**Background**

A supplier to machine builders wants a small wheeled robot platform, driven by hand over a radio link. Its customers put their own sensors and tools on top and sell the result for inspection and demonstration work. They want a running base that they can repair themselves.

**Goals**

- Run on indoor floors, pavement and short grass, in dry weather.
- Carry 2.3 kg in ordinary use, and 5.4 kg in easy use on smooth, level ground.
- Reach at least 1.3 m/s on the flat.
- Climb a 1:12 ramp with 2.3 kg on board.
- Turn on the spot on concrete with either load.
- Run for 2 hours of stop-and-go driving on one charge.
- Stop by itself when the radio signal is lost.
- Let the user change a wheel or a drive motor with hand tools and no soldering.

**Constraints**

- Size: at most 470 mm long, 450 mm wide and 200 mm high.
- Mass: at most 10 kg, ready to run, without payload.
- Ground clearance under the body: at least 50 mm.
- Electrical system: 24 V, 72 W continuous for the drive. The customers' chargers end in a 5.5 x 2.5 mm barrel plug, and charging happens in place.
- The battery must stay put in a 5 g jolt from any direction during transport.
- Volume: 150 a year.
- Cost to make, with bought parts: 600 US dollars.
- The maker is a small sheet-metal and machining shop. It has no budget for moulds or press tools, and no electronics production of its own.

**Design reasoning**

**What the loads ask of a wheel**

I plan on 9.0 kg of robot. With 2.3 kg on board it weighs 111 N. A 1:12 ramp takes 9 N and rolling at 5% takes 6 N, so the motors must give 15 N for as long as the ramp lasts.

Turning on the spot is harder, because the tyres must scrub sideways. With a 270 mm wheelbase and a 346 mm track, each wheel needs a share of its grip equal to 135/√(135² + 173²) = 0.62. At a friction of 0.7 and a 76 mm tyre radius that is 0.9 N m a wheel with 2.3 kg, and 1.2 N m with 5.4 kg. A square footprint would raise the share to 0.71, so the wheelbase stays shorter than the track.

**Four driven wheels, no steering**

Two driven wheels and a castor would save two motors, but a castor digs into grass and takes weight off the driven pair. Steered wheels add pivots and linkages. Four fixed wheels, steered by running the two sides at different speeds, need neither.

**Wheels straight on the gearmotors**

The main choice is how to carry the wheels. An axle in its own two bearings is the sturdy answer. In line, 60 mm of bearing spacing, a 20 mm coupling and an 84 mm gearmotor, twice over, take 328 mm between the skirts. This layout has 271 mm there and is 399 mm wide overall, so the robot would grow to about 456 mm, over the limit. Chains would keep the width but add axles, eight bearings, sprockets and tensioning.

At 600 dollars I put each wheel directly on its gearmotor's shaft. The price is bearing load. The wheel's middle is 37.5 mm from the gearbox face and the two output bearings are only 6.5 mm apart, so the outer one sees 43.75/6.5 = 6.7 times the shaft load. With 5.4 kg placed 100 mm ahead of the robot's middle, a front wheel presses on the floor with 42 N. Less the wheel's own weight, that leaves 37 N on the shaft and 250 N on the bearing. The 6 mm shaft bends at about 65 MPa at rest and 140 MPa in a pivot, reversing with every turn, so its fatigue at the flat is still to be worked out. The bearing is the weak spot found so far.

**Motor against demand**

| | Torque per wheel |
|---|---|
| Ramp, 2.3 kg | 0.28 N m |
| Motor, rated | 0.44 N m |
| Pivot, 2.3 kg | 0.9 N m |
| Pivot, 5.4 kg | 1.2 N m |
| Motor, peak with a hot winding | 1.9 N m |

The gearmotor is a bought 32 mm planetary unit, 27:1, 24 V and 190 rpm. On a 152 mm tyre that gives 1.51 m/s. Four of them at 0.75 A draw 3 A, or 72 W. A pivot with the full load takes about 1.8 A a motor, so turns must be short.

**Tray**

A bolted frame of extrusions would need brackets, a deck plate and motor plates. One folded sheet does all of it: 5052-H32 aluminium, 2.5 mm, laser cut, with four skirts folded down and the corners TIG welded. It needs no tooling of its own.

The tray is 356 x 276 x 43 mm with its deck 98 mm above the floor. The skirts end 55 mm up, 3 mm below the motor cans, and so shield them. The side skirts carry the gearmotors: a 16.2 mm hole centres each gearbox's 16 mm boss, and four M3 x 8 screws reach 5.5 mm into threads 6.5 mm deep.

**Wheels and hubs**

Pneumatic 6 x 2 wheels suit grass and soften pavement joints. They are bought with a tube and a two-part steel rim, but without a hub, so I make one: turned 6061-T6, painted black. Its bore stops on the shaft's end, an M5 set screw bears on the shaft's flat, and a 50 mm flange takes four M5 wheel bolts, for which I drill four more holes in both rim halves.

At 1.5 bar the air parts the rim halves with about 0.9 kN (0.15 N/mm² on the ring between 39 and 58.5 mm radius). If the wheel bolts also held the halves together, someone who took an inflated wheel off its hub would let them fly apart. So the halves have four M6 bolts of their own, in the holes that the rim comes with, and the hub's flange is notched to pass their nuts. One M6 bolt at 6 N m gives about 5 kN. These M6 nuts may be opened only with the air let out; they take a 10 mm spanner, and the wheel nuts an 8 mm one. For ordinary service the inflated wheel and its hub come off as one.

**Batteries and strap**

A lithium pack would be lighter, but it costs more and needs protection electronics. The 10 kg limit leaves room for two 12 V, 7 Ah sealed lead-acid batteries at 4.2 kg, so cost decides.

They lie on their sides, bottom to bottom. Standing up, their tops alone would reach 193.5 mm, and the strap with the small receiver on it would pass 200 mm. Two strips of hook-and-loop tape under each battery hold it in the plane of the deck: 70 cm² at 5 N/cm² is 350 N, or 17 g. A folded aluminium strap, 51 mm wide, holds both down through foam pads. Four M3 screws release it.

**Driver, fuses and leads**

At 150 a year an own circuit board would not repay its development. A stock two-channel driver, 2 x 12 A, hangs under the deck by four screws. It brings mixing, failsafe and the receiver's 5 V supply. The left motors share one channel and the right motors the other.

Each battery has its own 10 A blade fuse. The main switch is run, off, charge, and the charge socket is live only in the last position, behind a 3.15 A fuse.

The batteries' plus and minus leads pass the deck through a grommet whose 12 mm bore lets their terminals through, while the link between the batteries stays above. The motor and supply leads run underneath, in ties on adhesive mounts. Each motor's lead parts at a keyed plug, so a motor changes without soldering. The receiver sits on the deck, with a remote receiver on the strap.

**Assembly and service**

1. Fit the fuse holders, grommet, switch and charge socket to the tray.
2. Lift the gearmotors in from below and screw them on from outside the skirts. Hang the driver, then tie and plug the leads.
3. On the bench, nip the rim halves together round each slack tube with the hub's pilot in their bores to line them up. Take the hub out, tighten the M6 bolts, bolt the wheel to its hub, then inflate it.
4. Push the hubs home and tighten the set screws, with thread locker.
5. Lay the batteries on their tape and screw down the strap.
6. Stick on the receivers, connect the batteries, and put the fuses in last.

A straight key reaches each set screw through the 8.5 mm gap between tyre and skirt.

**Check against the brief**

- Size: met. 422 x 399 mm, and about 181 mm high over the receiver's lead.
- Mass: met. The pieces add up to about 9.05 kg.
- Clearance: met, 55 mm.
- Speed: met, 1.51 m/s.
- 24 V, 72 W: met.
- Floors, pavement and short grass: to be tested on grass and over pavement joints. Rated thrust is 23 N, 21% of the weight with 2.3 kg.
- 1:12 ramp with 2.3 kg: met by calculation, 23 N of rated thrust against 15 N.
- Turning on the spot: with 2.3 kg the torque is there, for short turns, and motor heating is to be tested. With 5.4 kg ahead of the batteries: missed, because the outer bearing passes its static rating. The gearmotors must be replaced by a type whose output bearings are rated for this overhang and for such a pivot; it will cost more, and whether one fits under the deck, 19.5 mm above the axle, is to be checked.
- Payload of 2.3 kg: missed on rating, and to be tested for bearing life. Gearboxes of this kind are rated for about 35 N at 10 mm from the face, and this overhang exceeds that even when empty; the new gearmotors must cure this too.
- Payload of 5.4 kg: missed on the same rating, and to be tested for bearing life, in wide turns only until the gearmotors are changed. At rest the outer bearing carries 250 N. In a pivot I estimate about 440 N with the weight even on all four wheels and about 500 N with the load ahead of the batteries, against a static rating near 440 N.
- Run time: to be tested. Half the charge over 2 hours allows 1.75 A on average, 58% of the rated draw.
- Battery in a 5 g jolt: along the deck, met by calculation, 350 N of tape against 103 N a battery. Upward, not yet shown: the strap must hold 206 N, and its bending is to be worked out.
- Stop on lost signal: the driver has the function; to be tested on blocks. There are no brakes, and on the ramp 9 N pulls against 6 N of rolling drag. Whether gearboxes and driver hold it there must be worked out; if not, it needs brakes.
- Hand tools, no soldering: met. Spare motors are supplied with their lead and plug on, and with a cable tie, because changing a rear motor also means cutting and renewing one. Spare wheels are supplied with the hub's four holes drilled and their halves bolted together.
- Charging plug: met, in place. Please confirm that the chargers suit 24 V lead-acid batteries and the 3.15 A fuse, with plus on the pin.
- Volume: the metal pieces need no moulds or press tools, and the foam pads can be cut with a knife.
- Cost: not costed, so not shown; parts and shop hours must be added up before release. Direct-mounted wheels, lead-acid batteries and the stock driver serve it.

Known trade-offs:

- The robot must not be driven off steps, because the bearings would dent. This stays open: the new gearmotors' bearings must also be checked for the knocks of pavement joints.
- The driver's 12 A limit lies above the 8.6 A that two cold, stalled motors take, so it does not protect their windings. The user must let go of the stick when the robot is stuck. A stalled motor could start a fire. With 2.3 kg on board the tyres slip first, at 1.5 N m (28 N a wheel at a friction of 0.7) or about 2.2 A a motor, and that overheats it too if it lasts. Each motor needs an overload cut-out matched to its winding's heating, which passes a short turn but opens in both these cases; its delay is to be worked out for the new gearmotors.
- The motor cans lie 1.6 mm under the deck and the driver against it, so a customer's drill could hit them. The tray needs ready-made mounting holes, which aren't in the model yet; their pattern is to be agreed with you.
- Nothing is sealed against water.

The model that follows doesn't yet have the stronger gearmotors, the motor cut-outs or the mounting holes. All three hold up its release, and their cost must still be set against your 600 dollars.

design.py (build123d, millimetres) builds the pieces and their assembly, and ends with product, the parts list, where each made piece names the folder of its shop programs. Its other words: bodies: what moves as one, the first standing still; joins: how the copies of a body hold; joints: a tree, each at 0 in the pose drawn; holds_by: the pair that keeps a setting, or hand, or load; couples: gears, screws, belts and cables; rolls: how it runs on the floor; cables: drawn only; order: each copy with the way it comes from, and how far; show: about six seconds of the product at work; along: threaded on before the wire is fixed; in_place: wound, tied or threaded where it sits; carries: the load of its use; yearly: how many are made in a year; spec: the ratings, loads, sizes and flows of such a product; drives: what moves each axis; tools: tool points with their payload. Part 1 of 2:

FILE: design.py
"""Four-wheel-drive robot platform: a folded aluminium tray, four planetary gearmotors that carry 6 inch
pneumatic wheels on their shafts, two lead-acid batteries under a strap, a two-channel driver and a radio.
The front is at -x, the left side at -y."""
import math

from build123d import *


# ---------------------------------------------------------------- layout
WHEELBASE = 270
TRACK = 346
TYRE_D = 152
TYRE_W = 53
AXLE_Z = TYRE_D / 2
# corner: end (-1 front), side (-1 left), angle at which the wheel stands
CORNERS = {"front left": (-1, -1, 15), "front right": (-1, 1, 180), "rear left": (1, -1, 47), "rear right": (1, 1, 120)}
M3_CLEAR = 3.4
M5_CLEAR = 5.5
M6_CLEAR = 6.6
CHAMFER = 0.5

# ---------------------------------------------------------------- tray
TRAY_L = 356
TRAY_W = 276
TRAY_H = 43
TRAY_T = 2.5
TRAY_BEND = 2.5  # inside radius
EDGE_BREAK = 0.2  # on the cut edges that a hand or a lead meets
CORNER_GAP = 0.2  # root gap of the corner welds; their beads are left out
MITRE_L, MITRE_W, MITRE_HOLE = 15, 1, 2.5  # relief slit across each corner of the deck, and the hole that ends it
MITRE_BACK = MITRE_W / math.sqrt(2)  # the bends end this much short of the corner
DECK_Z = 98
UNDER_Z = DECK_Z - TRAY_T
PILOT_HOLE = 16.2  # takes the gearbox's centring boss
RADIO_HOLE_AT = (-129, 3)
RADIO_HOLE = 10  # deburred and left bare; only the 5 V servo leads pass it
GROMMET_AT = (126, 0)  # behind the batteries
GROMMET_HOLE, GROMMET_LIP, GROMMET_NOSE = 16, 0.8, 2.5  # the leads pass it with their terminals on
SWITCH_AT = (150, 0)  # behind the batteries
PANEL_X = 161  # the rear gearmotors slide out ahead of the charge socket and its fuse
SOCKET_AT, FUSE_AT = (PANEL_X, 22), (PANEL_X, 44)
PANEL_HOLE = 12.2
FUSE_HOLE_FLAT = 5.4  # from the hole's middle; keeps the holder from turning with its cap

# ---------------------------------------------------------------- batteries and strap
BATTERY_X = 38
BATTERY_L, BATTERY_W, BATTERY_H = 151, 65, 94  # 12 V 7 Ah case
BATTERY_OVER = 1  # a case may be this much over its size
BATTERY_R = 2.5
LID_H, LID_LIP = 10, 0.5  # the lid stands proud of the case all round
CASE_Y = (BATTERY_H - LID_H) / 2  # middle of each case below its lid, as it lies
BATTERY_TAPE = (140, 25, 1.5)  # two strips of hook-and-loop tape under each battery; at 5 N/cm2 they hold it to 17 g
TAPE_PITCH = 50
BATTERY_Z = DECK_Z + BATTERY_TAPE[2] + BATTERY_W / 2 - LID_LIP
TAB_X, TAB_Y, TAB_Z = -61, 22, 98  # root of the terminal tabs
TAB_W, TAB_T, TAB_L, TAB_ROOT = 4.8, 0.8, 10, 6  # Faston 187
CONTACT_GRIP = 0.04  # a spring contact is this much closer than its tab or pin
SLEEVE_X, SLEEVE_L, SLEEVE_W, SLEEVE_H = TAB_X + 3.5, 25, 8, 6  # comes off its tab before it meets the strap
STRAP_W = 51
STRAP_T = 2
STRAP_BEND = 2  # inside radius
STRAP_H = 71.5
STRAP_SPAN = 2 * (BATTERY_H + BATTERY_OVER) + 0.5  # between the legs; it goes over two cases at their largest
FOOT_L = 12
FOOT_CORNER = 1.5
STRAP_SCREW_PITCH = 32
STRAP_SCREW_Y = STRAP_SPAN / 2 + STRAP_T + 7
STRAP_SCREWS = [(BATTERY_X + i * STRAP_SCREW_PITCH / 2, j * STRAP_SCREW_Y) for j in (-1, 1) for i in (-1, 1)]
STRAP_PAD = (50, 80, 6)  # soft EPDM sponge (50 kPa at 25%) on each battery; free size, the strap's legs draw it down to 4
PAD_CORNER = 2

# ---------------------------------------------------------------- gearmotor: 32 mm gearbox, 27:1, on a 555-size motor
GEAR_D, GEAR_L = 32, 27
COVER_L, FLANGE_L = 8, 4
BOSS_D, BOSS_H = 16, 2
MOTOR_PCD, MOTOR_THREAD = 26, 6.5  # four M3 and their depth
SHAFT_D, SHAFT_PLAY, SHAFT_L = 6, 0.03, 20
FLAT_R, FLAT_L = 2.5, 16
BEARING_D, BEARING_W = 13, 3.5  # two 686 ball bearings; they alone carry the wheel, so the full payload is for smooth ground, with no drops
BEARING_Z = (-COVER_L, BOSS_H - BEARING_W)
MODULE, SUN_TEETH, PLANET_TEETH, RING_TEETH = 0.5, 11, 17, 46  # gears are drawn at their pitch circles
STAGE = 1 + RING_TEETH / SUN_TEETH
PLANET_ORBIT = MODULE * (SUN_TEETH + RING_TEETH) / 4
PLANET_W, PLANET_PIN, CARRIER_D = 4.5, 3, 21
STAGE_Z = (-22.7, -15.5)  # back faces of the first and the second planets
CAN_D, CAN_L, CAN_T = 35.8, 54, 1.5
CAP_L = 3
MOTOR_END = -GEAR_L - CAN_L - CAP_L
ROTOR_SHAFT, ROTOR_TIP, ROTOR_PLAY = 3.17, 2.3, 0.06
ROTOR_D, ROTOR_L, ROTOR_Z = 23, 30, -66
COMMUTATOR_D, COMMUTATOR_L, COMMUTATOR_Z = 9, 7, -80
MAGNET_L, AIR_GAP = 36, 0.4
MOTOR_TAG_Y, MOTOR_TAG_L = 12, 5
MOTOR_VOLTS, MOTOR_OHMS, IDLE_AMPS, RATED_AMPS = 24, 5.6, 0.13, 0.75
WHEEL_RPM, RATED_NM = 190, 0.44
STALL_AMPS = 2.9  # with a hot winding and half-empty batteries; cold it stalls at 4.3 A and 2.9 N m
PEAK_NM = round(RATED_NM * (STALL_AMPS - IDLE_AMPS) / (RATED_AMPS - IDLE_AMPS) - 0.05, 1)  # a pivot on concrete asks 0.7 empty and 1.2 with the payload
MOTOR_Y = TRAY_W / 2 - TRAY_T  # the gearbox's face lies on the inside of the skirt

# ---------------------------------------------------------------- 6 x 2 wheel, sold with its two-part rim; z = 0 is its middle plane, +z is outward
RIM_T = 1.5  # for 1.5 bar in the tube
RIM_BORE = 28
RIM_WELL_R = 37.5
RIM_BEND = 3  # inside radius
RIM_HALF_W = 14  # from the middle to the flange
RIM_FLANGE_R = 44
RIM_LIP_L, RIM_LIP_ANGLE = 3, 35
BEAD_R = RIM_WELL_R + RIM_T
RIM_PCD, WHEEL_PCD, BOLTS = 55, 40, 4  # M6 bolts hold the rim's halves together, M5 bolts hold the wheel to its hub
VALVE_D, VALVE_HOLE, VALVE_Z, VALVE_ANGLE = 7.7, 8.5, 7, 45  # bent 8V1 car valve in the inner half
VALVE_R, VALVE_L, VALVE_LEAN = 30, 22, 10  # it leans away from the axle; turned to the bottom, it takes a 24 mm pump head under the skirt
TREAD_W, CROWN = 45, 4
BULGE_R = 61  # where the tyre is widest
GROOVES, GROOVE_PITCH, GROOVE_W, GROOVE_DEPTH = 4, 9, 1.8, 2.4
ZIGZAGS, ZIGZAG = 42, 1.2
NOTCH_W, NOTCH_L = 1.4, 7
WALL_RIBS, WALL_RIB_D = (51, 54.5, 57.5), 1.2  # radii of the rings on each side wall
TOE_Z, CAVITY_R, CAVITY_W = 11, 70, 45
TUBE_T = 1

# ---------------------------------------------------------------- hub, in the wheel's frame
HUB_D, HUB_ROOT = 21, 2  # stem, and the radius at its root
HUB_FLANGE_D, HUB_FLANGE_T = 50, 3  # it ends short of the valve and its cap
HUB_BACK = -RIM_T - HUB_FLANGE_T
HUB_END = TRAY_W / 2 + 2 - TRACK / 2  # 2 clear of the skirt
HUB_BORE_L = MOTOR_Y + SHAFT_L - TRACK / 2 - HUB_END  # the bore's flat floor stops on the shaft's end
HUB_DRILL, REAM_SHORT = 5.8, 0.2  # the shaft's chamfer clears what the reamer leaves
PILOT_D, PILOT_TOP = RIM_BORE - 0.4, 2.5
RECESS_D, RECESS_DEPTH = 21, 2
RIM_NUT_NOTCH = 13  # the rim's own nuts pass the flange here
SET_SCREW, SET_SCREW_PITCH, SET_SCREW_L = 5, 0.8, 8
SET_SCREW_Z = HUB_END + 4  # a straight key reaches it between tyre and skirt

# ---------------------------------------------------------------- stock 2 x 12 A driver; it hangs under the deck
DRIVER_AT = (-80, 6)
DRIVER_HOLES = [(i * 25.4, j * 19.05) for i in (-1, 1) for j in (-1, 1)]  # its 2 x 1.5 inch pattern
DRIVER_SCREWS = [(DRIVER_AT[0] + x, DRIVER_AT[1] + y) for x, y in DRIVER_HOLES]
DRIVER_HOLE = 3.2
SINK_L, SINK_W, SINK_H = 59, 75, 17
SINK_BASE, SINK_WALL, SINK_ROOM = 2.5, 2, 51
SINK_SEAT, SEAT_D = 4.8, 8  # the four posts that the board lies on
FINS, FIN_T = 10, 1.2
BOARD_W, BOARD_T = SINK_ROOM - 1, 1.6
BOARD_TOP = SINK_SEAT + BOARD_T
# Terminal blocks: x, the way that the mouths face, poles, pitch, depth, height. Their poles count from the robot's left.
POWER_BLOCK = (16, 1, 6, 5.08, 9, 10.6)  # 1A, 1B, battery minus, battery plus, 2A, 2B
SIGNAL_BLOCK = (-26, -1, 4, 3.5, 7, 8.5)  # 0 V, 5 V, throttle, steering
CLAMP_WALL, MOUTH_LOW = 0.4, 1.5
CAPACITOR_D, CAPACITOR_L, CAPACITORS = 10, 25, [(-3, 0), (-3, -11)]
MODE_SWITCH, MODE_SWITCH_AT, MODE_POLES = (17, 10, 4), (-5, 15), (6, 2.54)  # set to radio input, mixed, with failsafe
TRANSISTOR, TRANSISTOR_PITCH = 6.5, (10, 24)

# ---------------------------------------------------------------- harness under the deck
XT_BODY, XT_CORNER, XT_KEY, XT_WALL = (10.2, 5.2), 1, 1.5, 0.6  # each motor's lead parts at an XT30 pair
XT_POLES, XT_PIN, XT_CUP = (2, 5), 2, (3.4, 3)
XT_SOCKET_L, XT_NOSE_L, XT_PLUG_L = 6.8, 5.5, 10.7
TIE_X, TIE_Y = 85, 34
MOTOR_SOCKET_AT = {-1: (-70, 56), 1: (10, TIE_Y)}  # by end: x, and y from the middle
TRUNK_X, TRUNK_Y = 60, DRIVER_AT[1]
TIES = [(TIE_X, -TIE_Y), (TIE_X, TIE_Y), (TRUNK_X, TRUNK_Y)]
SOCKET_TIES = [(MOTOR_SOCKET_AT[end][0], side * MOTOR_SOCKET_AT[end][1]) for end, side, _ in CORNERS.values()]
MOUNT_W, MOUNT_T, SADDLE_H = 19, 1.5, 4.5
TIE_W, TIE_T, TIE_HEAD = 2.5, 1, (4.7, 5, 3.6)
SADDLE_ROOF = MOUNT_T + TIE_T + 0.8  # the tie passes under it
TIE_ROOM = (8.5, 4.8)  # each tie is pulled tight on its bundle; all are drawn round the thickest
LEAD_TIE_AT, LEAD_TIE_ROOM = (101, -100.5, 109), (5.8, 3.2)  # round the near battery's two leads

# ---------------------------------------------------------------- radio
RADIO_PAD = (22, 18, 1)  # double-sided foam tape
RECEIVER_AT = (-67.5, 10)
RECEIVER = (29, 23, 14)
RECEIVER_NOSE = (14, 19, 11)
PIN_PITCH, PIN_W, PIN_ROWS, PIN_Z, BAY_DEPTH = 2.54, 0.64, 7, 7, 6
PLUG = (14, 2.5, 7.9)  # JR servo plug
PLUG_ROWS = (1, 2)  # throttle and steering, counted from the middle row
REMOTE_AT = (47.5, 5)
REMOTE = (25, 21, 6)
LINK_PLUG = (6, 6, 3.5)  # JST ZH, three poles
LINK_PIN, LINK_PITCH = 0.5, 1.5
LINK_AT = (3, 4)  # its socket in the receiver's top

# ---------------------------------------------------------------- switch, fuses, charge socket
NECK_D = 12  # all three have an M12 x 1 neck
PANEL_NUT_AF, PANEL_NUT_H = 14, 2.5
LOCK_WASHER = (16, 12.2, 0.5)
SWITCH_CASE, SWITCH_BUSH, SWITCH_PIVOT = (29, 17.5, 20), 12, 7.8
SWITCH_BALL, SWITCH_LEVER, SWITCH_TIP, SWITCH_TILT = 8.6, 18.7, 6, 13
SWITCH_TAGS, SWITCH_TAG_L = (-9.5, 0, 9.5), 8  # driver, battery, charger
HOLDER_L, HOLDER_FLAT, HOLDER_FLANGE = 22, 5.2, (15, 3)
HOLDER_TAGS, HOLDER_TAG_L = (-3.5, 3.5), 6
FUSE_D, FUSE_L, FUSE_Z = 5.2, 20, -18
FUSE_CAP, FUSE_CAP_THREAD = (12, 6), (9, 6)
SOCKET_NECK, SOCKET_BODY, SOCKET_TAG = 7, (14, 9), (0.4, 2.2, 4.5)
SOCKET_MOUTH, SOCKET_DEPTH, SOCKET_PIN, SOCKET_TAG_X = 6.3, 10, 2.45, 4
FLAG_T, FLAG_BACK, FLAG_REACH, FLAG_GRIP, FLAG_BARREL = 4.4, 3.8, 9, 5.5, 4.6  # right-angle Faston 187
INLINE_FUSES = [(131, -48, 90), (42, 116, 0)]  # x, y, turn; one within 180 mm of each battery's plus tab
INLINE_BODY, INLINE_BOSS, INLINE_LEAD_Z = (24, 12, 10), (7, 4), 5
INLINE_EAR, INLINE_EAR_Y = (9, 2), 10.5
INLINE_NECK, INLINE_COVER = (15, 7, 4), (18, 10, 12)
BLADE_BODY, BLADE, BLADE_PITCH = (10.9, 3.6, 8.8), (2.8, 0.8, 7.5), 8.1  # mini blade fuse, ISO 8820-3

UP = (Align.CENTER, Align.CENTER, Align.MIN)
DOWN = (Align.CENTER, Align.CENTER, Align.MAX)


def polar(r, degrees):
    return r * math.cos(math.radians(degrees)), r * math.sin(math.radians(degrees))


def poles(count, pitch):
    """Places of a connector's poles along its row, pole 1 first."""
    return [(k - (count - 1) / 2) * pitch for k in range(count)]


def spot(x, y, turn):
    return Location((x, y, 0), (0, 0, turn))


INLINE_SCREWS = [tuple((spot(*at) * Pos(0, INLINE_EAR_Y)).position)[:2] for at in INLINE_FUSES]
MOTOR_SCREWS = [polar(MOTOR_PCD / 2, 45 + 90 * k) for k in range(4)]
RIM_BOLTS = [polar(RIM_PCD / 2, 360 / BOLTS * k) for k in range(BOLTS)]
WHEEL_BOLTS = [polar(WHEEL_PCD / 2, 360 / BOLTS * (k + 0.5)) for k in range(BOLTS)]
DECK_HOLES = [
    *[(at, M3_CLEAR) for at in STRAP_SCREWS + DRIVER_SCREWS + INLINE_SCREWS],
    (RADIO_HOLE_AT, RADIO_HOLE),
    (GROMMET_AT, GROMMET_HOLE),
    *[(at, PANEL_HOLE) for at in (SOCKET_AT, SWITCH_AT)],
]


# ================================================================ made pieces
def make_tray():
    """One blank, four skirts folded down; the end skirts lap the side skirts and are TIG welded to them. The deck's top is z = 0."""
    outer = TRAY_BEND + TRAY_T
    flat_l, flat_w = TRAY_L - 2 * outer, TRAY_W - 2 * outer
    folds = ((Plane.YZ, flat_w, flat_l, TRAY_L - 2 * (TRAY_T + CORNER_GAP)), (Plane.XZ, flat_l, flat_w, TRAY_W))
    with BuildPart() as tray:
        Box(flat_l, flat_w, TRAY_T, align=DOWN)
        for plane, across, along, skirt in folds:
            with BuildSketch(plane):  # the bends
                with Locations((across / 2, -outer)):
                    Circle(outer)
                    Circle(TRAY_BEND, mode=Mode.SUBTRACT)
                    Rectangle(outer, outer, align=Align.MIN, mode=Mode.INTERSECT)
                mirror(about=Plane.YZ)
            extrude(amount=along / 2 - MITRE_BACK, both=True)
            with BuildSketch(plane):  # the skirts
                with Locations((across / 2 + TRAY_BEND, -TRAY_H)):
                    Rectangle(TRAY_T, TRAY_H - outer, align=Align.MIN)
                mirror(about=Plane.YZ)
            extrude(amount=skirt / 2, both=True)
        with BuildSketch():
            for at, d in DECK_HOLES:
                with Locations(at):
                    Circle(d / 2)
            with Locations(*[spot(i * flat_l / 2, j * flat_w / 2, math.degrees(math.atan2(-j, -i))) for i in (-1, 1) for j in (-1, 1)]):
                Rectangle(MITRE_L, MITRE_W, align=(Align.MIN, Align.CENTER))
                with Locations((MITRE_L, 0)):
                    Circle(MITRE_HOLE / 2)
            with Locations(FUSE_AT):
                Circle(PANEL_HOLE / 2)
                with Locations((FUSE_HOLE_FLAT, 0)):
                    Rectangle(1, PANEL_HOLE, align=(Align.MIN, Align.CENTER), mode=Mode.SUBTRACT)
        extrude(amount=-TRAY_T, mode=Mode.SUBTRACT)
        with BuildSketch(Plane.XZ):  # gearmotor seats in both side skirts
            with Locations((-WHEELBASE / 2, AXLE_Z - DECK_Z), (WHEELBASE / 2, AXLE_Z - DECK_Z)):
                Circle(PILOT_HOLE / 2)
                with Locations(*MOTOR_SCREWS):
                    Circle(M3_CLEAR / 2)
        extrude(amount=TRAY_W / 2, both=True, mode=Mode.SUBTRACT)
        corner_edges = tray.edges().filter_by(lambda e: abs(e.center().X) > flat_l / 2 - MITRE_L and abs(e.center().Y) > flat_w / 2 - MITRE_L)
        slits, bend_ends = corner_edges.group_by(Axis.Z)[-1], corner_edges.filter_by(GeomType.CIRCLE).group_by(SortBy.RADIUS)[-1]
        corners = corner_edges.filter_by(Axis.Z).group_by(lambda e: abs(e.center().X) + abs(e.center().Y))[-1]
        radio_hole = tray.edges().filter_by(GeomType.CIRCLE).filter_by(lambda e: math.isclose(e.radius, RADIO_HOLE / 2) and e.is_closed)
        chamfer(tray.edges().group_by(Axis.Z)[0] + slits + bend_ends + corners + radio_hole, EDGE_BREAK)
        for plane, across, along, _ in folds:  # the skirts' top edges, past the ends of the bends
            with Locations(plane), Locations(*[(i * (across / 2 + outer), -outer, j * (along / 2 - MITRE_BACK + outer)) for i in (-1, 1) for j in (-1, 1)]):
                Box(EDGE_BREAK * math.sqrt(2), EDGE_BREAK * math.sqrt(2), 2 * outer, rotation=(0, 0, 45), mode=Mode.SUBTRACT)
    return tray.part


def make_strap():
    """A hat-shaped strip; its feet lie on z = 0. The foam bows its top by nearly 2 mm; it is drawn straight"""
    leg, tip = (STRAP_SPAN + STRAP_T) / 2, STRAP_SPAN / 2 + STRAP_T + FOOT_L
    low, high = STRAP_T / 2, STRAP_H - STRAP_T / 2
    with BuildPart() as strap:
        with BuildSketch(Plane.YZ):
            with BuildLine():
                FilletPolyline((-tip, low), (-leg, low), (-leg, high), (leg, high), (leg, low), (tip, low), radius=STRAP_BEND + STRAP_T / 2)
            trace(line_width=STRAP_T)
        extrude(amount=STRAP_W / 2, both=True)
        ends = strap.edges().filter_by(Axis.Z).group_by(Axis.Y)
        fillet(ends[0] + ends[-1], FOOT_CORNER)
        with GridLocations(STRAP_SCREW_PITCH, 2 * STRAP_SCREW_Y, 2, 2):
            Hole(M3_CLEAR / 2)
    return strap.part


def pad(length, width, thickness):
    with BuildPart() as part:
        with BuildSketch():
            RectangleRounded(length, width, PAD_CORNER)
        extrude(amount=thickness)
    return part.part


def make_strap_pad():
    return pad(*STRAP_PAD)


def make_radio_pad():
    return pad(*RADIO_PAD)


def make_wheel_hub():
    """Hollow for the 6 mm motor shaft, on whose end it stops; its pilot centres both rim halves, and its flange takes the four wheel bolts."""
    with BuildPart() as hub:
        with BuildSketch(Plane.XZ) as section:
            steps = ((HUB_D, HUB_END, HUB_BACK), (HUB_FLANGE_D, HUB_BACK, -RIM_T), (PILOT_D, -RIM_T, PILOT_TOP))
            Polygon((0, HUB_END), *[(d / 2, z) for d, *ends in steps for z in ends], (0, PILOT_TOP), align=None)
            fillet(section.vertices().sort_by_distance((HUB_D / 2, HUB_BACK))[0], HUB_ROOT)
        revolve(axis=Axis.Z)
        with Locations((0, 0, HUB_END)):
            Cylinder(SHAFT_D / 2, HUB_BORE_L - REAM_SHORT, align=UP, mode=Mode.SUBTRACT)
            Cylinder(HUB_DRILL / 2, HUB_BORE_L, align=UP, mode=Mode.SUBTRACT)
        rims = hub.edges().filter_by(GeomType.CIRCLE)
        chamfer(rims.group_by(Axis.Z)[0] + rims.group_by(Axis.Z)[-1] + rims.group_by(SortBy.RADIUS)[-1], CHAMFER)
        with Locations((0, 0, PILOT_TOP)):
            Cylinder(RECESS_D / 2, RECESS_DEPTH, align=DOWN, mode=Mode.SUBTRACT)
        with BuildSketch(Plane.XY.offset(HUB_BACK)):
            with Locations(*WHEEL_BOLTS):
                Circle(M5_CLEAR / 2)
            with Locations(*RIM_BOLTS):
                Circle(RIM_NUT_NOTCH / 2)
        extrude(amount=HUB_FLANGE_T, mode=Mode.SUBTRACT)
        with BuildSketch(Plane.YZ):  # M5, for the set screw on the shaft's flat
            with Locations((0, SET_SCREW_Z)):
                Circle(SET_SCREW / 2)
        extrude(amount=HUB_D, mode=Mode.SUBTRACT)
    return hub.part


# ================================================================ bought: wheel
def rim_line(lift):
    """A rim half's section as (r, z), from the centre hole to the lip: its tyre side (lift 0), middle (0.5) or open side (1)."""
    t = lift * RIM_T
    out, up = polar(RIM_LIP_L, RIM_LIP_ANGLE)
    knee = (RIM_FLANGE_R - t * math.tan(math.radians(RIM_LIP_ANGLE / 2)), RIM_HALF_W + t)
    lean = polar(t, 90 + RIM_LIP_ANGLE)
    corners = [(RIM_BORE / 2, t), (BEAD_R - t, t), (BEAD_R - t, RIM_HALF_W + t), knee, (RIM_FLANGE_R + out + lean[0], RIM_HALF_W + up + lean[1])]
    hollow, proud = RIM_BEND + RIM_T - t, RIM_BEND + t
    with BuildLine(mode=Mode.PRIVATE) as line:
        FilletPolyline(*corners, radius=[hollow, proud, hollow])
    return line.wire()


def make_outer_rim_half():
    """A pressed steel dish; its back lies on z = 0."""
    back, front = rim_line(0), rim_line(1)
    with BuildPart() as rim:
        with BuildSketch(Plane.XZ):
            with BuildLine():
                add([back, front])
                Line(back @ 0, front @ 0)
                Line(back @ 1, front @ 1)
            make_face()
        revolve(axis=Axis.Z)
        with Locations(*RIM_BOLTS):
            Hole(M6_CLEAR / 2)
        with Locations(*WHEEL_BOLTS):  # drilled by the maker
            Hole(M5_CLEAR / 2)
    return rim.part


def make_inner_rim_half():
    """The same dish, with the valve's hole in its wall."""
    with BuildPart() as rim:
        add(make_outer_rim_half())
        with BuildSketch(Plane(origin=(0, 0, VALVE_Z), z_dir=(*polar(1, VALVE_ANGLE), 0))):
            Circle(VALVE_HOLE / 2)
        extrude(amount=RIM_FLANGE_R, mode=Mode.SUBTRACT)
    return rim.part


def tyre_cavity(inset):
    """The section of the room inside the tyre, drawn in by inset."""
    side = [(BEAD_R, TOE_Z), (RIM_FLANGE_R + 4, TOE_Z + 0.5), (BULGE_R - 2.5, CAVITY_W / 2), (CAVITY_R - 2.5, CAVITY_W / 2 - 1.5)]
    with BuildSketch(mode=Mode.PRIVATE) as room:
        Polygon(*[(r, -z) for r, z in side], (CAVITY_R, 0), *side[::-1], align=None)
        fillet(room.vertices().filter_by(lambda v: v.X > BEAD_R + 1), 6)
        fillet(room.vertices().filter_by(lambda v: v.X < BEAD_R + 1), 1.2)
        if inset:
            offset(amount=-inset)
    return room.sketch


def zigzag_groove(z, first):
    """Half a turn of the tread groove that swings about the height z."""
    floor = TYRE_D / 2 - CROWN * (2 * z / TREAD_W) ** 2 - GROOVE_DEPTH
    sections = []
    for k in range(first, first + ZIGZAGS + 1):
        mid = z + ZIGZAG * (-1) ** k
        corners = ((floor, -1), (TYRE_D / 2 + 1, -1), (TYRE_D / 2 + 1, 1), (floor, 1))
        sections.append(Wire.make_polygon([(*polar(r, 180 * k / ZIGZAGS), mid + side * GROOVE_W / 2) for r, side in corners]))
    return Solid.make_loft(sections, ruled=True)


def make_tyre():
    """6 x 2 inch, sawtooth tread."""
    seat = rim_line(0).edges().filter_by(lambda e: e.center().Y > RIM_BEND + RIM_T + 1 and e.center().X > BEAD_R + 0.1)
    heel, lip = (BEAD_R, RIM_HALF_W - RIM_BEND), rim_line(0) @ 1
    shoulder, rib = (TYRE_D / 2 - CROWN, TREAD_W / 2), (BULGE_R - 6, TYRE_W / 2 - 2.5)
    with BuildPart() as tyre:
        with BuildSketch(Plane.XZ.rotated((0, 0, 90 / ZIGZAGS))):
            with BuildLine():
                Line((BEAD_R, 0), heel)
                add(seat)
                wall = [RadiusArc(lip, rib, 25), ThreePointArc(rib, (BULGE_R, TYRE_W / 2), shoulder)]
                mirror(about=Plane.XZ)
                ThreePointArc(shoulder, (TYRE_D / 2, 0), (shoulder[0], -shoulder[1]))
            make_face()
            rings = [at for r in WALL_RIBS for arc in wall for at in arc.edge().find_intersection_points(Axis((r, 0, 0), (0, 1, 0)))]
            with Locations(*[(at.X, side * (at.Y - WALL_RIB_D / 8)) for at in rings for side in (-1, 1)]):
                Circle(WALL_RIB_D / 2)
            add(tyre_cavity(0), mode=Mode.SUBTRACT)
            with Locations((BEAD_R, 0)):  # open between the beads
                Rectangle(6, 2 * TOE_Z, mode=Mode.SUBTRACT)
        revolve(axis=Axis.Z)
        for first in (0, ZIGZAGS):
            add([zigzag_groove((k - (GROOVES - 1) / 2) * GROOVE_PITCH, first) for k in range(GROOVES)], mode=Mode.SUBTRACT)
        with PolarLocations(shoulder[0] - 2, ZIGZAGS, 180 / ZIGZAGS):  # notches in both shoulders
            with Locations(*[Location((0, 0, side * (TREAD_W / 2 + 2.2)), (0, side * 36, 0)) for side in (-1, 1)]):
                Box(NOTCH_L, NOTCH_W, 3, mode=Mode.SUBTRACT)
    return tyre.part


def make_inner_tube():
    """With a bent valve, which opens toward the tray."""
    up, out = polar(VALVE_L, VALVE_LEAN)
    with BuildPart() as tube:
        with BuildSketch(Plane.XZ):
            add(tyre_cavity(0))
        revolve(axis=Axis.Z)
        with BuildLine(Plane.XZ.rotated((0, 0, VALVE_ANGLE))) as stem:
            FilletPolyline((BEAD_R + TUBE_T / 2, VALVE_Z), (VALVE_R, VALVE_Z), (VALVE_R + out, VALVE_Z + up), radius=VALVE_D - 1)
        with BuildSketch(Plane(stem.wire() @ 0, z_dir=stem.wire() % 0)):
            Circle(VALVE_D / 2)
        sweep(path=stem.wire())
        with Locations(Plane(stem.wire() @ 1, z_dir=stem.wire() % 1).offset(0.5)):  # dust cap
            Cylinder(VALVE_D / 2 + 0.8, 9, align=DOWN)
        with BuildSketch(Plane.XZ):  # the air
            add(tyre_cavity(TUBE_T))
        revolve(axis=Axis.Z, mode=Mode.SUBTRACT)
    return tube.part


# ================================================================ bought: gearmotor; its face lies on z = 0, the shaft points to +z
def make_gearbox_cover():
    with BuildPart() as cover:
        Cylinder(GEAR_D / 2, COVER_L, align=DOWN)
        Cylinder(BOSS_D / 2, BOSS_H, align=UP)
        chamfer(cover.edges().filter_by(GeomType.CIRCLE).group_by(Axis.Z)[-1], 0.4)
        Hole(BEARING_D / 2 - 0.8)
        with Locations(*[(0, 0, z) for z in BEARING_Z]):
            Cylinder(BEARING_D / 2, BEARING_W, align=UP, mode=Mode.SUBTRACT)
        with Locations(*MOTOR_SCREWS):  # M3
            Hole(1.5, MOTOR_THREAD)
    return cover.part


def ring(outside, inside, height, z=0):
    with BuildPart() as part:
        with BuildSketch(Plane.XY.offset(z)):
            Circle(outside / 2)
            Circle(inside / 2, mode=Mode.SUBTRACT)
        extrude(amount=height)
    return part.part


def make_ring_gear():
    return ring(GEAR_D, MODULE * RING_TEETH, GEAR_L - COVER_L - FLANGE_L, FLANGE_L - GEAR_L)


def make_gearbox_flange():
    return ring(GEAR_D, 10, FLANGE_L, -GEAR_L)


def make_output_bearing_outer():
    return ring(BEARING_D, 8.3, BEARING_W)


def make_output_bearing_inner():
    return ring(8.2, SHAFT_D - SHAFT_PLAY, BEARING_W)


def make_planet():
    return ring(MODULE * PLANET_TEETH, PLANET_PIN, PLANET_W)


def make_output_shaft():
    """One with the second carrier and its three pins."""
    back = STAGE_Z[1] + PLANET_W + 0.2
    with BuildPart() as shaft:
        with Locations((0, 0, back)):
            Cylinder((SHAFT_D - SHAFT_PLAY) / 2, SHAFT_L - back, align=UP)
            Cylinder(CARRIER_D / 2, -COVER_L - 0.3 - back, align=UP)
            Cylinder(4, -COVER_L - back, align=UP)
            Cylinder((ROTOR_TIP + ROTOR_PLAY) / 2, 4, align=UP, mode=Mode.SUBTRACT)
            with PolarLocations(PLANET_ORBIT, 3):
                Cylinder(PLANET_PIN / 2, PLANET_W + 0.2, align=DOWN)
        chamfer(shaft.edges().group_by(Axis.Z)[-1], 0.4)
        with Locations((FLAT_R + SHAFT_D / 2, 0, SHAFT_L)):
            Box(SHAFT_D, SHAFT_D, FLAT_L, align=DOWN, mode=Mode.SUBTRACT)
    return shaft.part


def make_planet_carrier():
    """The first carrier, with the second sun on it."""
    back = STAGE_Z[0] + PLANET_W + 0.2
    with BuildPart() as carrier:
        with Locations((0, 0, back)):
            Cylinder(CARRIER_D / 2, STAGE_Z[1] - 0.3 - back, align=UP)
            Cylinder(MODULE * SUN_TEETH / 2, STAGE_Z[1] + PLANET_W - back, align=UP)
            with PolarLocations(PLANET_ORBIT, 3):
                Cylinder(PLANET_PIN / 2, PLANET_W + 0.2, align=DOWN)
        Hole((ROTOR_TIP + ROTOR_PLAY) / 2, GEAR_L)
    return carrier.part


def make_motor_rotor():
    """Shaft, five-slot core, winding heads, commutator and pinion."""
    with BuildPart() as rotor:
        with BuildSketch(Plane.XY.offset(ROTOR_Z)):
            Circle(ROTOR_D / 2)
            with PolarLocations(ROTOR_D / 2, 5):
                Rectangle(4, 1.8, mode=Mode.SUBTRACT)
        extrude(amount=ROTOR_L)
        with Locations((0, 0, ROTOR_Z + ROTOR_L / 2)):
            Cylinder(ROTOR_D / 2 - 2.5, ROTOR_L + 8)
        heads = rotor.edges().group_by(Axis.Z)
        fillet(heads[0] + heads[-1], 3)
        with Locations((0, 0, COMMUTATOR_Z)):
            Cylinder(COMMUTATOR_D / 2, COMMUTATOR_L, align=UP)
        with Locations((0, 0, STAGE_Z[0])):
            Cylinder(MODULE * SUN_TEETH / 2, PLANET_W, align=UP)
        with Locations((0, 0, MOTOR_END - 2)):
            Cylinder(ROTOR_SHAFT / 2, 2 - MOTOR_END + STAGE_Z[0], align=UP)
            Cylinder(ROTOR_TIP / 2, 2 - MOTOR_END - COVER_L + 0.5, align=UP)
    return rotor.part


def make_motor_can():
    with BuildPart() as can:
        with Locations((0, 0, -GEAR_L)):
            Cylinder(CAN_D / 2, CAN_L, align=DOWN)
            fillet(can.edges().group_by(Axis.Z)[-1], 1)
            Cylinder(5, FLANGE_L - 0.5, align=UP)  # front bush
        with Locations((0, 0, -GEAR_L - CAN_T)):
            Cylinder(CAN_D / 2 - CAN_T, CAN_L, align=DOWN, mode=Mode.SUBTRACT)
        Hole((ROTOR_SHAFT + ROTOR_PLAY) / 2, GEAR_L + CAN_L)
    return can.part


def make_motor_magnet():
    with BuildPart() as magnet:
        with BuildSketch(Plane.XZ):
            with Locations((ROTOR_D / 2 + AIR_GAP, ROTOR_Z + ROTOR_L / 2)):
                Rectangle((CAN_D - ROTOR_D) / 2 - CAN_T - AIR_GAP, MAGNET_L, align=(Align.MIN, Align.CENTER))
        revolve(axis=Axis.Z, revolution_arc=135)
    return magnet.part


def make_motor_end_cap():
    """With the rear bush, two brushes and two solder tags; it holds the noise filter."""
    with BuildPart() as cap:
        with Locations((0, 0, MOTOR_END)):
            Cylinder(CAN_D / 2, CAP_L, align=UP)
            fillet(cap.edges().group_by(Axis.Z)[0], 1)
            Cylinder(5, 2, align=DOWN)
            with GridLocations(1, 2 * MOTOR_TAG_Y, 1, 2):
                Box(2.8, 0.5, MOTOR_TAG_L, align=DOWN)
        with Locations((0, 0, MOTOR_END + CAP_L)):
            Cylinder(CAN_D / 2 - CAN_T, 5, align=UP)
            Cylinder(CAN_D / 2 - CAN_T - 2, 5, align=UP, mode=Mode.SUBTRACT)
            Box(3.5, CAN_D - 2 * CAN_T - 2, 5, align=UP)
            Cylinder((COMMUTATOR_D + ROTOR_PLAY) / 2, 5, align=UP, mode=Mode.SUBTRACT)
        Hole((ROTOR_SHAFT + ROTOR_PLAY) / 2, 3 - MOTOR_END)
    return cap.part


# ================================================================ bought: batteries and electrics
def make_battery():
    """Standing on z = 0, the plus tab at +y."""
    tab = make_battery_tab()
    with BuildPart() as battery:
        with BuildSketch():
            RectangleRounded(BATTERY_L - 2 * LID_LIP, BATTERY_W - 2 * LID_LIP, BATTERY_R - LID_LIP)
        extrude(amount=BATTERY_H - LID_H)
        with BuildSketch(Plane.XY.offset(BATTERY_H)):
            RectangleRounded(BATTERY_L, BATTERY_W, BATTERY_R)
        extrude(amount=-LID_H)
        rims = battery.edges().group_by(Axis.Z)
        fillet(rims[0] + rims[-1], 1)
        with BuildSketch(Plane.XY.offset(BATTERY_H - LID_H)):  # the lid's seam
            RectangleRounded(BATTERY_L + 2, BATTERY_W + 2, BATTERY_R)
            RectangleRounded(BATTERY_L - 2, BATTERY_W - 2, BATTERY_R - 1, mode=Mode.SUBTRACT)
        extrude(amount=-0.8, mode=Mode.SUBTRACT)
        with BuildSketch(Plane.XY.offset(BATTERY_H)):
            with Locations((TAB_X - 5, -TAB_Y), (TAB_X - 5, TAB_Y)):  # resin wells of the terminals
                RectangleRounded(14, 14, 1)
            with Locations((12, 0)):  # seam of the vent cover
                RectangleRounded(116, 26, 3)
                RectangleRounded(115, 25, 2.5, mode=Mode.SUBTRACT)
        extrude(amount=-0.6, mode=Mode.SUBTRACT)
        with Locations((0, -TAB_Y), (0, TAB_Y)):  # the tabs are potted in the lid
            add(tab, mode=Mode.SUBTRACT)
    return battery.part


def make_battery_tab():
    with BuildPart() as tab:
        with BuildSketch(Plane.XZ):
            with BuildLine():
                FilletPolyline((TAB_X, BATTERY_H - TAB_ROOT), (TAB_X, TAB_Z), (TAB_X + TAB_L, TAB_Z), radius=1.2)
            trace(line_width=TAB_T)
        extrude(amount=TAB_W / 2, both=True)
        with Locations((TAB_X, 0, BATTERY_H - TAB_ROOT)):  # the post that it is soldered to
            Cylinder(4, 3, align=UP)
    return tab.part


def make_battery_tape():
    """Hooks and loops as they lie mated; each side is self-adhesive, and the battery peels off between them."""
    with BuildPart() as tape:
        Box(*BATTERY_TAPE, align=UP)
    return tape.part


def make_push_on_terminal():
    """A crimped receptacle in its sleeve; it opens toward -x."""
    with BuildPart() as terminal:
        with BuildSketch(Plane.YZ, Plane.YZ.offset(SLEEVE_L * 0.6)):
            RectangleRounded(SLEEVE_W, SLEEVE_H, 2)
        with BuildSketch(Plane.YZ.offset(SLEEVE_L)):
            RectangleRounded(SLEEVE_W - 2, SLEEVE_H - 0.6, 2.4)
        loft(ruled=True)
        Box(2 * (TAB_X + TAB_L - SLEEVE_X), TAB_W, TAB_T - CONTACT_GRIP, mode=Mode.SUBTRACT)
        with BuildSketch(Plane.YZ.offset(SLEEVE_L)):
            Circle(1.65)
        extrude(amount=-6, mode=Mode.SUBTRACT)
    return terminal.part


def make_flag_terminal():
    """It opens upward, with its tab's tip at the origin; the wire leaves toward +y."""
    with BuildPart() as terminal:
        Box(FLAG_T, 2 * FLAG_BACK, FLAG_GRIP, align=UP)
        with BuildSketch(Plane.XZ.offset(FLAG_BACK)):
            with Locations((0, -FLAG_BARREL / 2)):
                RectangleRounded(FLAG_T, FLAG_BARREL, 1)
        extrude(amount=-FLAG_BACK - FLAG_REACH)
        Box(TAB_T - CONTACT_GRIP, TAB_W, FLAG_GRIP, align=UP, mode=Mode.SUBTRACT)
        with BuildSketch(Plane.XZ.offset(-FLAG_REACH)):
            with Locations((0, -FLAG_BARREL / 2)):
                Circle(1.65)
        extrude(amount=6, mode=Mode.SUBTRACT)
    return terminal.part


def make_heat_sink():
    """The driver's own: a channel round its board, finned along both walls; its back lies on z = 0."""
    with BuildPart() as sink:
        with BuildSketch():
            Rectangle(SINK_L, SINK_ROOM + 2 * SINK_WALL)
            with GridLocations((SINK_L - FIN_T) / (FINS - 1), 1, FINS, 1):
                Rectangle(FIN_T, SINK_W)
        extrude(amount=SINK_H)
        with Locations((0, 0, SINK_BASE)):
            Box(SINK_L, SINK_ROOM, SINK_H, align=UP, mode=Mode.SUBTRACT)
        with Locations(*DRIVER_HOLES):
            Cylinder(SEAT_D / 2, SINK_SEAT, align=UP)
            Hole(DRIVER_HOLE / 2)
    return sink.part


def make_driver_board():
    with BuildPart() as board:
        with BuildSketch(Plane.XY.offset(SINK_SEAT)):
            Rectangle(SINK_L, BOARD_W)
            with Locations(*DRIVER_HOLES):
                Circle(DRIVER_HOLE / 2, mode=Mode.SUBTRACT)
        extrude(amount=BOARD_T)
    return board.part


def make_driver_parts():
    """Two capacitors and the mode switch on the board, and eight transistors between it and the heat sink."""
    with BuildPart() as parts:
        with Locations(*[(*at, BOARD_TOP + CAPACITOR_D / 2) for at in CAPACITORS]):
            Cylinder(CAPACITOR_D / 2, CAPACITOR_L, rotation=(0, 90, 0))
            with Locations((0, 0, -CAPACITOR_D / 2)):  # each is bedded in glue
                Box(CAPACITOR_L / 2, CAPACITOR_D / 2, CAPACITOR_D / 4, align=UP)
        with Locations((*MODE_SWITCH_AT, BOARD_TOP)):
            Box(*MODE_SWITCH, align=UP)
            with Locations(*[(x, 0, MODE_SWITCH[2]) for x in poles(*MODE_POLES)]):
                Box(1.5, 4, 1, align=DOWN, mode=Mode.SUBTRACT)
        with BuildSketch(Plane.XY.offset(SINK_BASE)):
            with GridLocations(*TRANSISTOR_PITCH, 4, 2):
                Rectangle(TRANSISTOR, TRANSISTOR)
        extrude(amount=SINK_SEAT - SINK_BASE)
    return parts.part


def mouths(x, way, count, pitch, depth, height):
    """The middle of each clamp of a terminal block, in the driver's frame; the driver hangs turned over."""
    return [(x, -y, BOARD_TOP + MOUTH_LOW + pitch / 2) for y in poles(count, pitch)]


def screw_clamps(*block):
    """A cage and a slotted screw for each pole."""
    _, way, _, pitch, depth, height = block
    cage, screw_top = pitch - 2 * CLAMP_WALL, height - MOUTH_LOW - pitch / 2 - 1
    with BuildPart() as clamps:
        with Locations(*mouths(*block)):
            Box(cage, cage, pitch)
            Cylinder(cage / 2 - CLAMP_WALL, screw_top, align=UP)
            with Locations((way * CLAMP_WALL, 0, 0)):
                Box(cage, cage - 2 * CLAMP_WALL, cage, mode=Mode.SUBTRACT)
            with Locations((0, 0, screw_top)):
                Box(cage, 0.6, 0.7, align=DOWN, mode=Mode.SUBTRACT)
    return clamps.part


def terminal_block(*block):
    x, way, count, pitch, depth, height = block
    cage = pitch - 2 * CLAMP_WALL
    with BuildPart() as housing:
        with Locations((x, 0, BOARD_TOP)):
            Box(depth, count * pitch, height, align=UP)
        chamfer(housing.edges().filter_by(Axis.Y).group_by(Axis.Z)[-1], 1.5)
        with Locations(*mouths(*block)):
            Box(cage, cage, pitch, mode=Mode.SUBTRACT)
            Cylinder(cage / 2 - CLAMP_WALL, height, align=UP, mode=Mode.SUBTRACT)
            with Locations((way * depth / 2, 0, 0)):
                Box(depth, cage - 2 * CLAMP_WALL, cage, mode=Mode.SUBTRACT)
    return housing.part


def make_power_block():
    return terminal_block(*POWER_BLOCK)


def make_signal_block():
    return terminal_block(*SIGNAL_BLOCK)


def make_driver_terminals():
    with BuildPart() as terminals:
        add([screw_clamps(*block) for block in (POWER_BLOCK, SIGNAL_BLOCK)])
    return terminals.part


def xt_outline(inset):
    """The XT30's outline, keyed by two cut corners at the minus pole."""
    with BuildSketch(mode=Mode.PRIVATE) as outline:
        Rectangle(XT_BODY[0] - 2 * inset, XT_BODY[1] - 2 * inset)
        fillet(outline.vertices().group_by(Axis.X)[-1], XT_CORNER - inset)
        chamfer(outline.vertices().group_by(Axis.X)[0], XT_KEY - inset / 2)
    return outline.sketch


def make_motor_socket():
    """XT30U-F, on the driver's side, with shrouded contacts; its shoulder lies on z = 0 and its nose points to +z."""
    with BuildPart() as socket:
        extrude(xt_outline(0), amount=-XT_SOCKET_L)
        extrude(xt_outline(XT_WALL + 0.05), amount=XT_NOSE_L)
        with GridLocations(XT_POLES[1], 1, XT_POLES[0], 1):
            Cylinder((XT_PIN - CONTACT_GRIP) / 2, XT_NOSE_L, align=UP, mode=Mode.SUBTRACT)
            with Locations((0, 0, -XT_SOCKET_L)):  # solder cups
                Cylinder(XT_CUP[0] / 2, XT_CUP[1], align=UP, mode=Mode.SUBTRACT)
    return socket.part


def make_motor_plug():
    """XT30U-M, as it sits on its socket."""
    with BuildPart() as plug:
        extrude(xt_outline(0), amount=XT_PLUG_L)
        extrude(xt_outline(XT_WALL), amount=XT_NOSE_L + 0.2, mode=Mode.SUBTRACT)
        with GridLocations(XT_POLES[1], 1, XT_POLES[0], 1):
            with Locations((0, 0, 0.7)):
                Cylinder(XT_PIN / 2, XT_NOSE_L, align=UP)
            with Locations((0, 0, XT_PLUG_L)):  # solder cups
                Cylinder(XT_CUP[0] / 2, XT_CUP[1], align=DOWN, mode=Mode.SUBTRACT)
    return plug.part


def make_receiver():
    """Servo pins in a bay at -x, the remote receiver's socket on top, the aerial at the narrow end."""
    length, _, height = RECEIVER
    with BuildPart() as receiver:
        Box(*RECEIVER, align=UP)
        fillet(receiver.edges().filter_by(lambda e: e.center().Z > 0), 1.2)
        with BuildSketch():
            with Locations((length / 2 + RECEIVER_NOSE[0] / 2 - 2, 0)):
                RectangleRounded(RECEIVER_NOSE[0] + 4, RECEIVER_NOSE[1], 1.5)
        extrude(amount=RECEIVER_NOSE[2])
        with BuildSketch(Plane.YZ.offset(-length / 2)):
            with Locations((0, PIN_Z)):
                Rectangle(PIN_ROWS * PIN_PITCH + 0.6, PLUG[2] + 0.4)
                with GridLocations(PIN_PITCH, PIN_PITCH, PIN_ROWS, 3):
                    Rectangle(PIN_W, PIN_W, mode=Mode.SUBTRACT)
        extrude(amount=BAY_DEPTH, mode=Mode.SUBTRACT)
        with Locations((*LINK_AT, height)):
            Box(LINK_PLUG[2] - CONTACT_GRIP, LINK_PLUG[1], LINK_PLUG[0] - 1, align=DOWN, mode=Mode.SUBTRACT)
    return receiver.part


def make_servo_plug():
    """Its mouth lies on x = 0 and faces +x."""
    with BuildPart() as plug:
        Box(*PLUG, align=(Align.MAX, Align.CENTER, Align.CENTER))
        chamfer(plug.edges().filter_by(Axis.X).group_by(Axis.Y)[0], 0.5)  # key
        with BuildSketch(Plane.YZ):
            with GridLocations(1, PIN_PITCH, 1, 3):
                Rectangle(PIN_W - CONTACT_GRIP, PIN_W)
        extrude(amount=-BAY_DEPTH - 0.5, mode=Mode.SUBTRACT)
    return plug.part


def make_remote_receiver():
    length, width, height = REMOTE
    with BuildPart() as remote:
        Box(*REMOTE, align=UP)
        fillet(remote.edges().filter_by(Axis.Z), 1.5)
        fillet(remote.edges().group_by(Axis.Z)[-1], 0.6)
        with Locations((-length / 2, 0, height)):  # the link's socket
            Box(2 * (LINK_PLUG[0] - 1), LINK_PLUG[1], LINK_PLUG[2], align=DOWN, mode=Mode.SUBTRACT)
        with BuildSketch(Plane.YZ.offset(LINK_PLUG[0] - 1 - length / 2)):
            with Locations((0, height - LINK_PLUG[2] / 2)), GridLocations(LINK_PITCH, 1, 3, 1):
                Circle(LINK_PIN / 2)
        extrude(amount=-3)
        with Locations((length / 2 - 3, 0, height / 2)):  # aerial stubs
            Cylinder(1, width + 4, rotation=(90, 0, 0))
    return remote.part


def make_link_plug():
    """Its mouth lies on x = 0 and faces +x."""
    with BuildPart() as plug:
        Box(*LINK_PLUG, align=(Align.MAX, Align.CENTER, Align.CENTER))
        with Locations((-LINK_PLUG[0], 0, 0)):  # finger ridge
            Box(0.8, LINK_PLUG[1] + 1, LINK_PLUG[2], align=(Align.MIN, Align.CENTER, Align.CENTER))
        with BuildSketch(Plane.YZ):
            with GridLocations(LINK_PITCH, 1, 3, 1):
                Circle(LINK_PIN / 2)
        extrude(amount=-3.5, mode=Mode.SUBTRACT)
    return plug.part


def make_switch_body():
    """The case seats behind the deck at z = 0."""
    with BuildPart() as switch:
        Box(*SWITCH_CASE, align=DOWN)
        chamfer(switch.edges().group_by(Axis.Z)[0], 1)
        Cylinder(NECK_D / 2, SWITCH_BUSH, align=UP)
        chamfer(switch.edges().group_by(Axis.Z)[-1], 0.8)
        with Locations((0, 0, SWITCH_BUSH)):
            Hole(SWITCH_BALL / 2 + 0.05, SWITCH_BUSH - SWITCH_PIVOT + SWITCH_BALL / 2 + 0.05)
        with Locations(*[(x, 0, -SWITCH_CASE[2]) for x in SWITCH_TAGS]):
            Box(TAB_T, TAB_W, SWITCH_TAG_L, align=DOWN)
    return switch.part


def make_switch_lever():
    """Its pivot is the origin."""
    with BuildPart() as lever:
        Sphere(SWITCH_BALL / 2)
        Cone(2, SWITCH_TIP / 2 - 0.1, SWITCH_LEVER, align=UP)
        with Locations((0, 0, SWITCH_LEVER)):
            Sphere(SWITCH_TIP / 2)
    return lever.part


def make_fuse_holder():
    """The flange seats on the deck at z = 0."""
    with BuildPart() as holder:
        Cylinder(HOLDER_FLANGE[0] / 2, HOLDER_FLANGE[1], align=UP)
        Cylinder(NECK_D / 2, HOLDER_L, align=DOWN)
        with Locations((HOLDER_FLAT, 0, 0)):
            Box(1, NECK_D, HOLDER_L, align=(Align.MIN, Align.CENTER, Align.MAX), mode=Mode.SUBTRACT)
        with Locations((0, 0, HOLDER_FLANGE[1])):
            CounterBoreHole(FUSE_D / 2 + 0.1, FUSE_CAP_THREAD[0] / 2, FUSE_CAP_THREAD[1] + 2, HOLDER_FLANGE[1] - FUSE_Z)
        with Locations(*[(x, 0, -HOLDER_L) for x in HOLDER_TAGS]):
            Box(TAB_T, TAB_W, HOLDER_TAG_L, align=DOWN)
    return holder.part


def make_fuse_cap():
    with BuildPart() as cap:
        with BuildSketch(Plane.XY.offset(HOLDER_FLANGE[1])):
            Circle(FUSE_CAP[0] / 2)
            with PolarLocations(FUSE_CAP[0] / 2, 12):  # flutes
                Circle(0.6, mode=Mode.SUBTRACT)
        extrude(amount=FUSE_CAP[1])
        with Locations((0, 0, HOLDER_FLANGE[1])):
            Cylinder(FUSE_CAP_THREAD[0] / 2, FUSE_CAP_THREAD[1], align=DOWN)
        with Locations((0, 0, FUSE_Z)):
            Cylinder(FUSE_D / 2 + 0.1, FUSE_L, align=UP, mode=Mode.SUBTRACT)
    return cap.part


def make_fuse():
    with BuildPart() as fuse:
        Cylinder(FUSE_D / 2 - 0.2, FUSE_L, align=UP)
        with Locations((0, 0, 0), (0, 0, FUSE_L - 5)):
            Cylinder(FUSE_D / 2, 5, align=UP)
    return fuse.part


def make_inline_fuse_holder():
    """Moulded on its two leads, which leave along x; it lies on z = 0."""
    length, _, height = INLINE_BODY
    with BuildPart() as holder:
        Box(*INLINE_BODY, align=UP)
        fillet(holder.edges().filter_by(lambda e: e.center().Z > 0), 1)
        with Locations((0, 0, INLINE_LEAD_Z)):
            Cylinder(INLINE_BOSS[0] / 2, length + 2 * INLINE_BOSS[1], rotation=(0, 90, 0))
            with GridLocations(length + 2 * INLINE_BOSS[1], 1, 2, 1):
                Cylinder(1.6, 2 * INLINE_BOSS[1], rotation=(0, 90, 0), mode=Mode.SUBTRACT)
        with BuildSketch():
            SlotCenterPoint((0, INLINE_EAR_Y * 3 / 4), (0, INLINE_EAR_Y), INLINE_EAR[0])
            with Locations((0, INLINE_EAR_Y)):
                Circle(M3_CLEAR / 2, mode=Mode.SUBTRACT)
        extrude(amount=INLINE_EAR[1])
        with Locations((0, 0, height)):
            Box(*INLINE_NECK, align=UP)
            Box(BLADE_BODY[0] + 0.4, BLADE_BODY[1] + 0.4, INLINE_NECK[2], align=UP, mode=Mode.SUBTRACT)
            with GridLocations(BLADE_PITCH, 1, 2, 1):
                Box(BLADE[0], BLADE[1] - CONTACT_GRIP, BLADE[2] + 0.5, align=DOWN, mode=Mode.SUBTRACT)
    return holder.part


def make_blade_fuse():
    with BuildPart() as fuse:
        Box(*BLADE_BODY, align=UP)
        with GridLocations(BLADE_PITCH, 1, 2, 1):
            Box(*BLADE, align=DOWN)
    return fuse.part

def make_inline_fuse_cover():
    """A rubber cap that grips the holder's neck."""
    with BuildPart() as cover:
        Box(*INLINE_COVER, align=UP)
        fillet(cover.edges().filter_by(lambda e: e.center().Z > 0), 1.2)
        Box(INLINE_NECK[0] - 0.2, INLINE_NECK[1] - 0.2, BLADE_BODY[2] + 1.5, align=UP, mode=Mode.SUBTRACT)
    return cover.part


def make_charge_socket():
    """For a 5.5 x 2.5 plug; it goes in from below with its leads on, and seats behind the deck at z = 0."""
    with BuildPart() as socket:
        Cylinder(SOCKET_BODY[0] / 2, SOCKET_BODY[1], align=DOWN)
        Cylinder(NECK_D / 2, SOCKET_NECK, align=UP)
        chamfer(socket.edges().group_by(Axis.Z)[-1], 0.5)
        with BuildSketch(Plane.XY.offset(SOCKET_NECK)):
            Circle(SOCKET_MOUTH / 2)
            Circle(SOCKET_PIN / 2, mode=Mode.SUBTRACT)
        extrude(amount=-SOCKET_DEPTH, mode=Mode.SUBTRACT)
        with Locations((0, 0, -SOCKET_BODY[1]), (-SOCKET_TAG_X, 0, -SOCKET_BODY[1])):  # centre pin and sleeve
            Box(*SOCKET_TAG, align=DOWN)
    return socket.part


def make_grommet():
    """Push-in type, with a tapered lip; the deck's top is z = 0."""
    with BuildPart() as grommet:
        Cylinder(GROMMET_HOLE / 2 + 2, 2, align=UP)
        fillet(grommet.edges().filter_by(GeomType.CIRCLE).group_by(Axis.Z)[-1], 0.8)
        Cylinder(GROMMET_HOLE / 2, TRAY_T, align=DOWN)
        with Locations((0, 0, -TRAY_T)):
            Cone(GROMMET_HOLE / 2 - 0.5, GROMMET_HOLE / 2 + GROMMET_LIP, GROMMET_NOSE, align=DOWN)
        Hole(GROMMET_HOLE / 2 - 2)
    return grommet.part


def make_tie_mount():
    with BuildPart() as mount:
        with BuildSketch():
            RectangleRounded(MOUNT_W, MOUNT_W, 2)
        extrude(amount=MOUNT_T)
        Box(8, TIE_ROOM[0] - 2, SADDLE_H, align=UP)
        with Locations((0, 0, MOUNT_T)):
            Box(TIE_W + 1, MOUNT_W, SADDLE_ROOF - MOUNT_T, align=UP, mode=Mode.SUBTRACT)
    return mount.part


def closed_tie(width, height, z):
    """A tie round a bundle that runs along x and whose foot is at z; the tail is cut off."""
    with BuildPart() as tie:
        with BuildSketch(Plane.YZ):
            with Locations((0, z + height / 2)):
                RectangleRounded(width + 2 * TIE_T, height + 2 * TIE_T, 1 + TIE_T)
                RectangleRounded(width, height, 1, mode=Mode.SUBTRACT)
        extrude(amount=TIE_W / 2, both=True)
        with Locations((0, 0, z + height)):
            Box(*TIE_HEAD, align=UP)
    return tie.part


def make_cable_tie():
    """Through its mount's saddle."""
    return closed_tie(*TIE_ROOM, SADDLE_ROOF)


def make_socket_tie():
    """Through its mount's saddle and round a motor's socket."""
    return closed_tie(XT_BODY[0], SADDLE_H - SADDLE_ROOF + XT_BODY[1], SADDLE_ROOF)


def make_lead_tie():
    return closed_tie(*LEAD_TIE_ROOM, -LEAD_TIE_ROOM[1] / 2)


# ================================================================ bought: fasteners
def shank(d, length):
    with BuildPart() as part:
        Cylinder(d / 2, length, align=DOWN)
        chamfer(part.edges().group_by(Axis.Z)[0], 0.11 * d)
    return part.part


def hexagon(flats, height):
    """A hexagon on z = 0, its corners chamfered."""
    corner = flats / math.sqrt(3)
    drop = (corner - flats / 2) * math.tan(math.radians(30))
    with BuildPart() as part:
        with BuildSketch(Plane.XZ):
            Polygon((0, 0), (flats / 2 - 0.05, 0), (corner + 0.05, drop), (corner + 0.05, height - drop), (flats / 2 - 0.05, height), (0, height), align=None)
        revolve(axis=Axis.Z)
        with BuildSketch():
            RegularPolygon(corner, 6)
        extrude(amount=height, mode=Mode.INTERSECT)
    return part.part


def hex_bolt(d, flats, head, length):
    """ISO 4017."""
    with BuildPart() as bolt:
        add([hexagon(flats, head), shank(d, length)])
    return bolt.part


def make_wheel_bolt():
    return hex_bolt(5, 8, 3.5, 16)


def make_rim_bolt():
    return hex_bolt(6, 10, 4, 12)


def lock_nut(d, flats, body, height):
    """ISO 10511 for the M3 nuts, ISO 7040 for the M5 wheel nuts and the M6 rim nuts."""
    with BuildPart() as nut:
        add(hexagon(flats, body))
        with Locations((0, 0, body)):
            Cone(0.47 * flats, 0.4 * flats, height - body, align=UP)
        Hole(d / 2)
    return nut.part


def make_wheel_nut():
    return lock_nut(5, 8, 4.4, 6.5)


def make_rim_nut():
    return lock_nut(6, 10, 5.2, 7)


def make_lock_nut():
    return lock_nut(3, 5.5, 2.4, 4)


def make_panel_nut():
    with BuildPart() as nut:
        add(hexagon(PANEL_NUT_AF, PANEL_NUT_H))
        Hole(NECK_D / 2)
    return nut.part


def make_lock_washer():
    """Its teeth are drawn as a plain ring"""
    return ring(*LOCK_WASHER)


def pan_screw(length):
    """ISO 7045 M3."""
    with BuildPart() as screw:
        Cylinder(2.8, 2.4, align=UP)
        fillet(screw.edges().group_by(Axis.Z)[-1], 1.3)
        with BuildSketch(Plane.XY.offset(2.4)):
            Rectangle(3, 0.7)
            Rectangle(0.7, 3)
        extrude(amount=-1.5, mode=Mode.SUBTRACT)
        add(shank(3, length))
    return screw.part


def make_strap_screw():
    return pan_screw(10)


def make_driver_screw():
    return pan_screw(16)


def make_motor_screw():
    """ISO 7380 M3 x 8."""
    with BuildPart() as screw:
        with BuildSketch(Plane.XZ):
            with BuildLine():
                Polyline((1.2, 1.65), (0, 1.65), (0, 0), (2.85, 0), (2.85, 0.25))
                RadiusArc((2.85, 0.25), (1.2, 1.65), -3.2)
            make_face()
        revolve(axis=Axis.Z)
        with BuildSketch(Plane.XY.offset(1.65)):
            RegularPolygon(1, 6, major_radius=False)
        extrude(amount=-1.1, mode=Mode.SUBTRACT)
        add(shank(3, 8))
    return screw.part


def make_axle_screw():
    """ISO 4026 M5 x 8."""
    with BuildPart() as screw:
        add(shank(SET_SCREW, SET_SCREW_L))
        with BuildSketch():
            RegularPolygon(1.25, 6, major_radius=False)
        extrude(amount=-2.5, mode=Mode.SUBTRACT)
    return screw.part


# ================================================================ places
FLIP = Rot(180, 0, 0)
WHEELS = [Location((end * WHEELBASE / 2, side * TRACK / 2, AXLE_Z), (-90 * side, 0, angle)) for end, side, angle in CORNERS.values()]
MOTORS = [Location((end * WHEELBASE / 2, side * MOTOR_Y, AXLE_Z), (-90 * side, 0, 0)) for end, side, _ in CORNERS.values()]
SHAFTS = [wheel * Pos(0, 0, MOTOR_Y - TRACK / 2) for wheel in WHEELS]
PLANETS = [polar(PLANET_ORBIT, 120 * k) for k in range(3)]
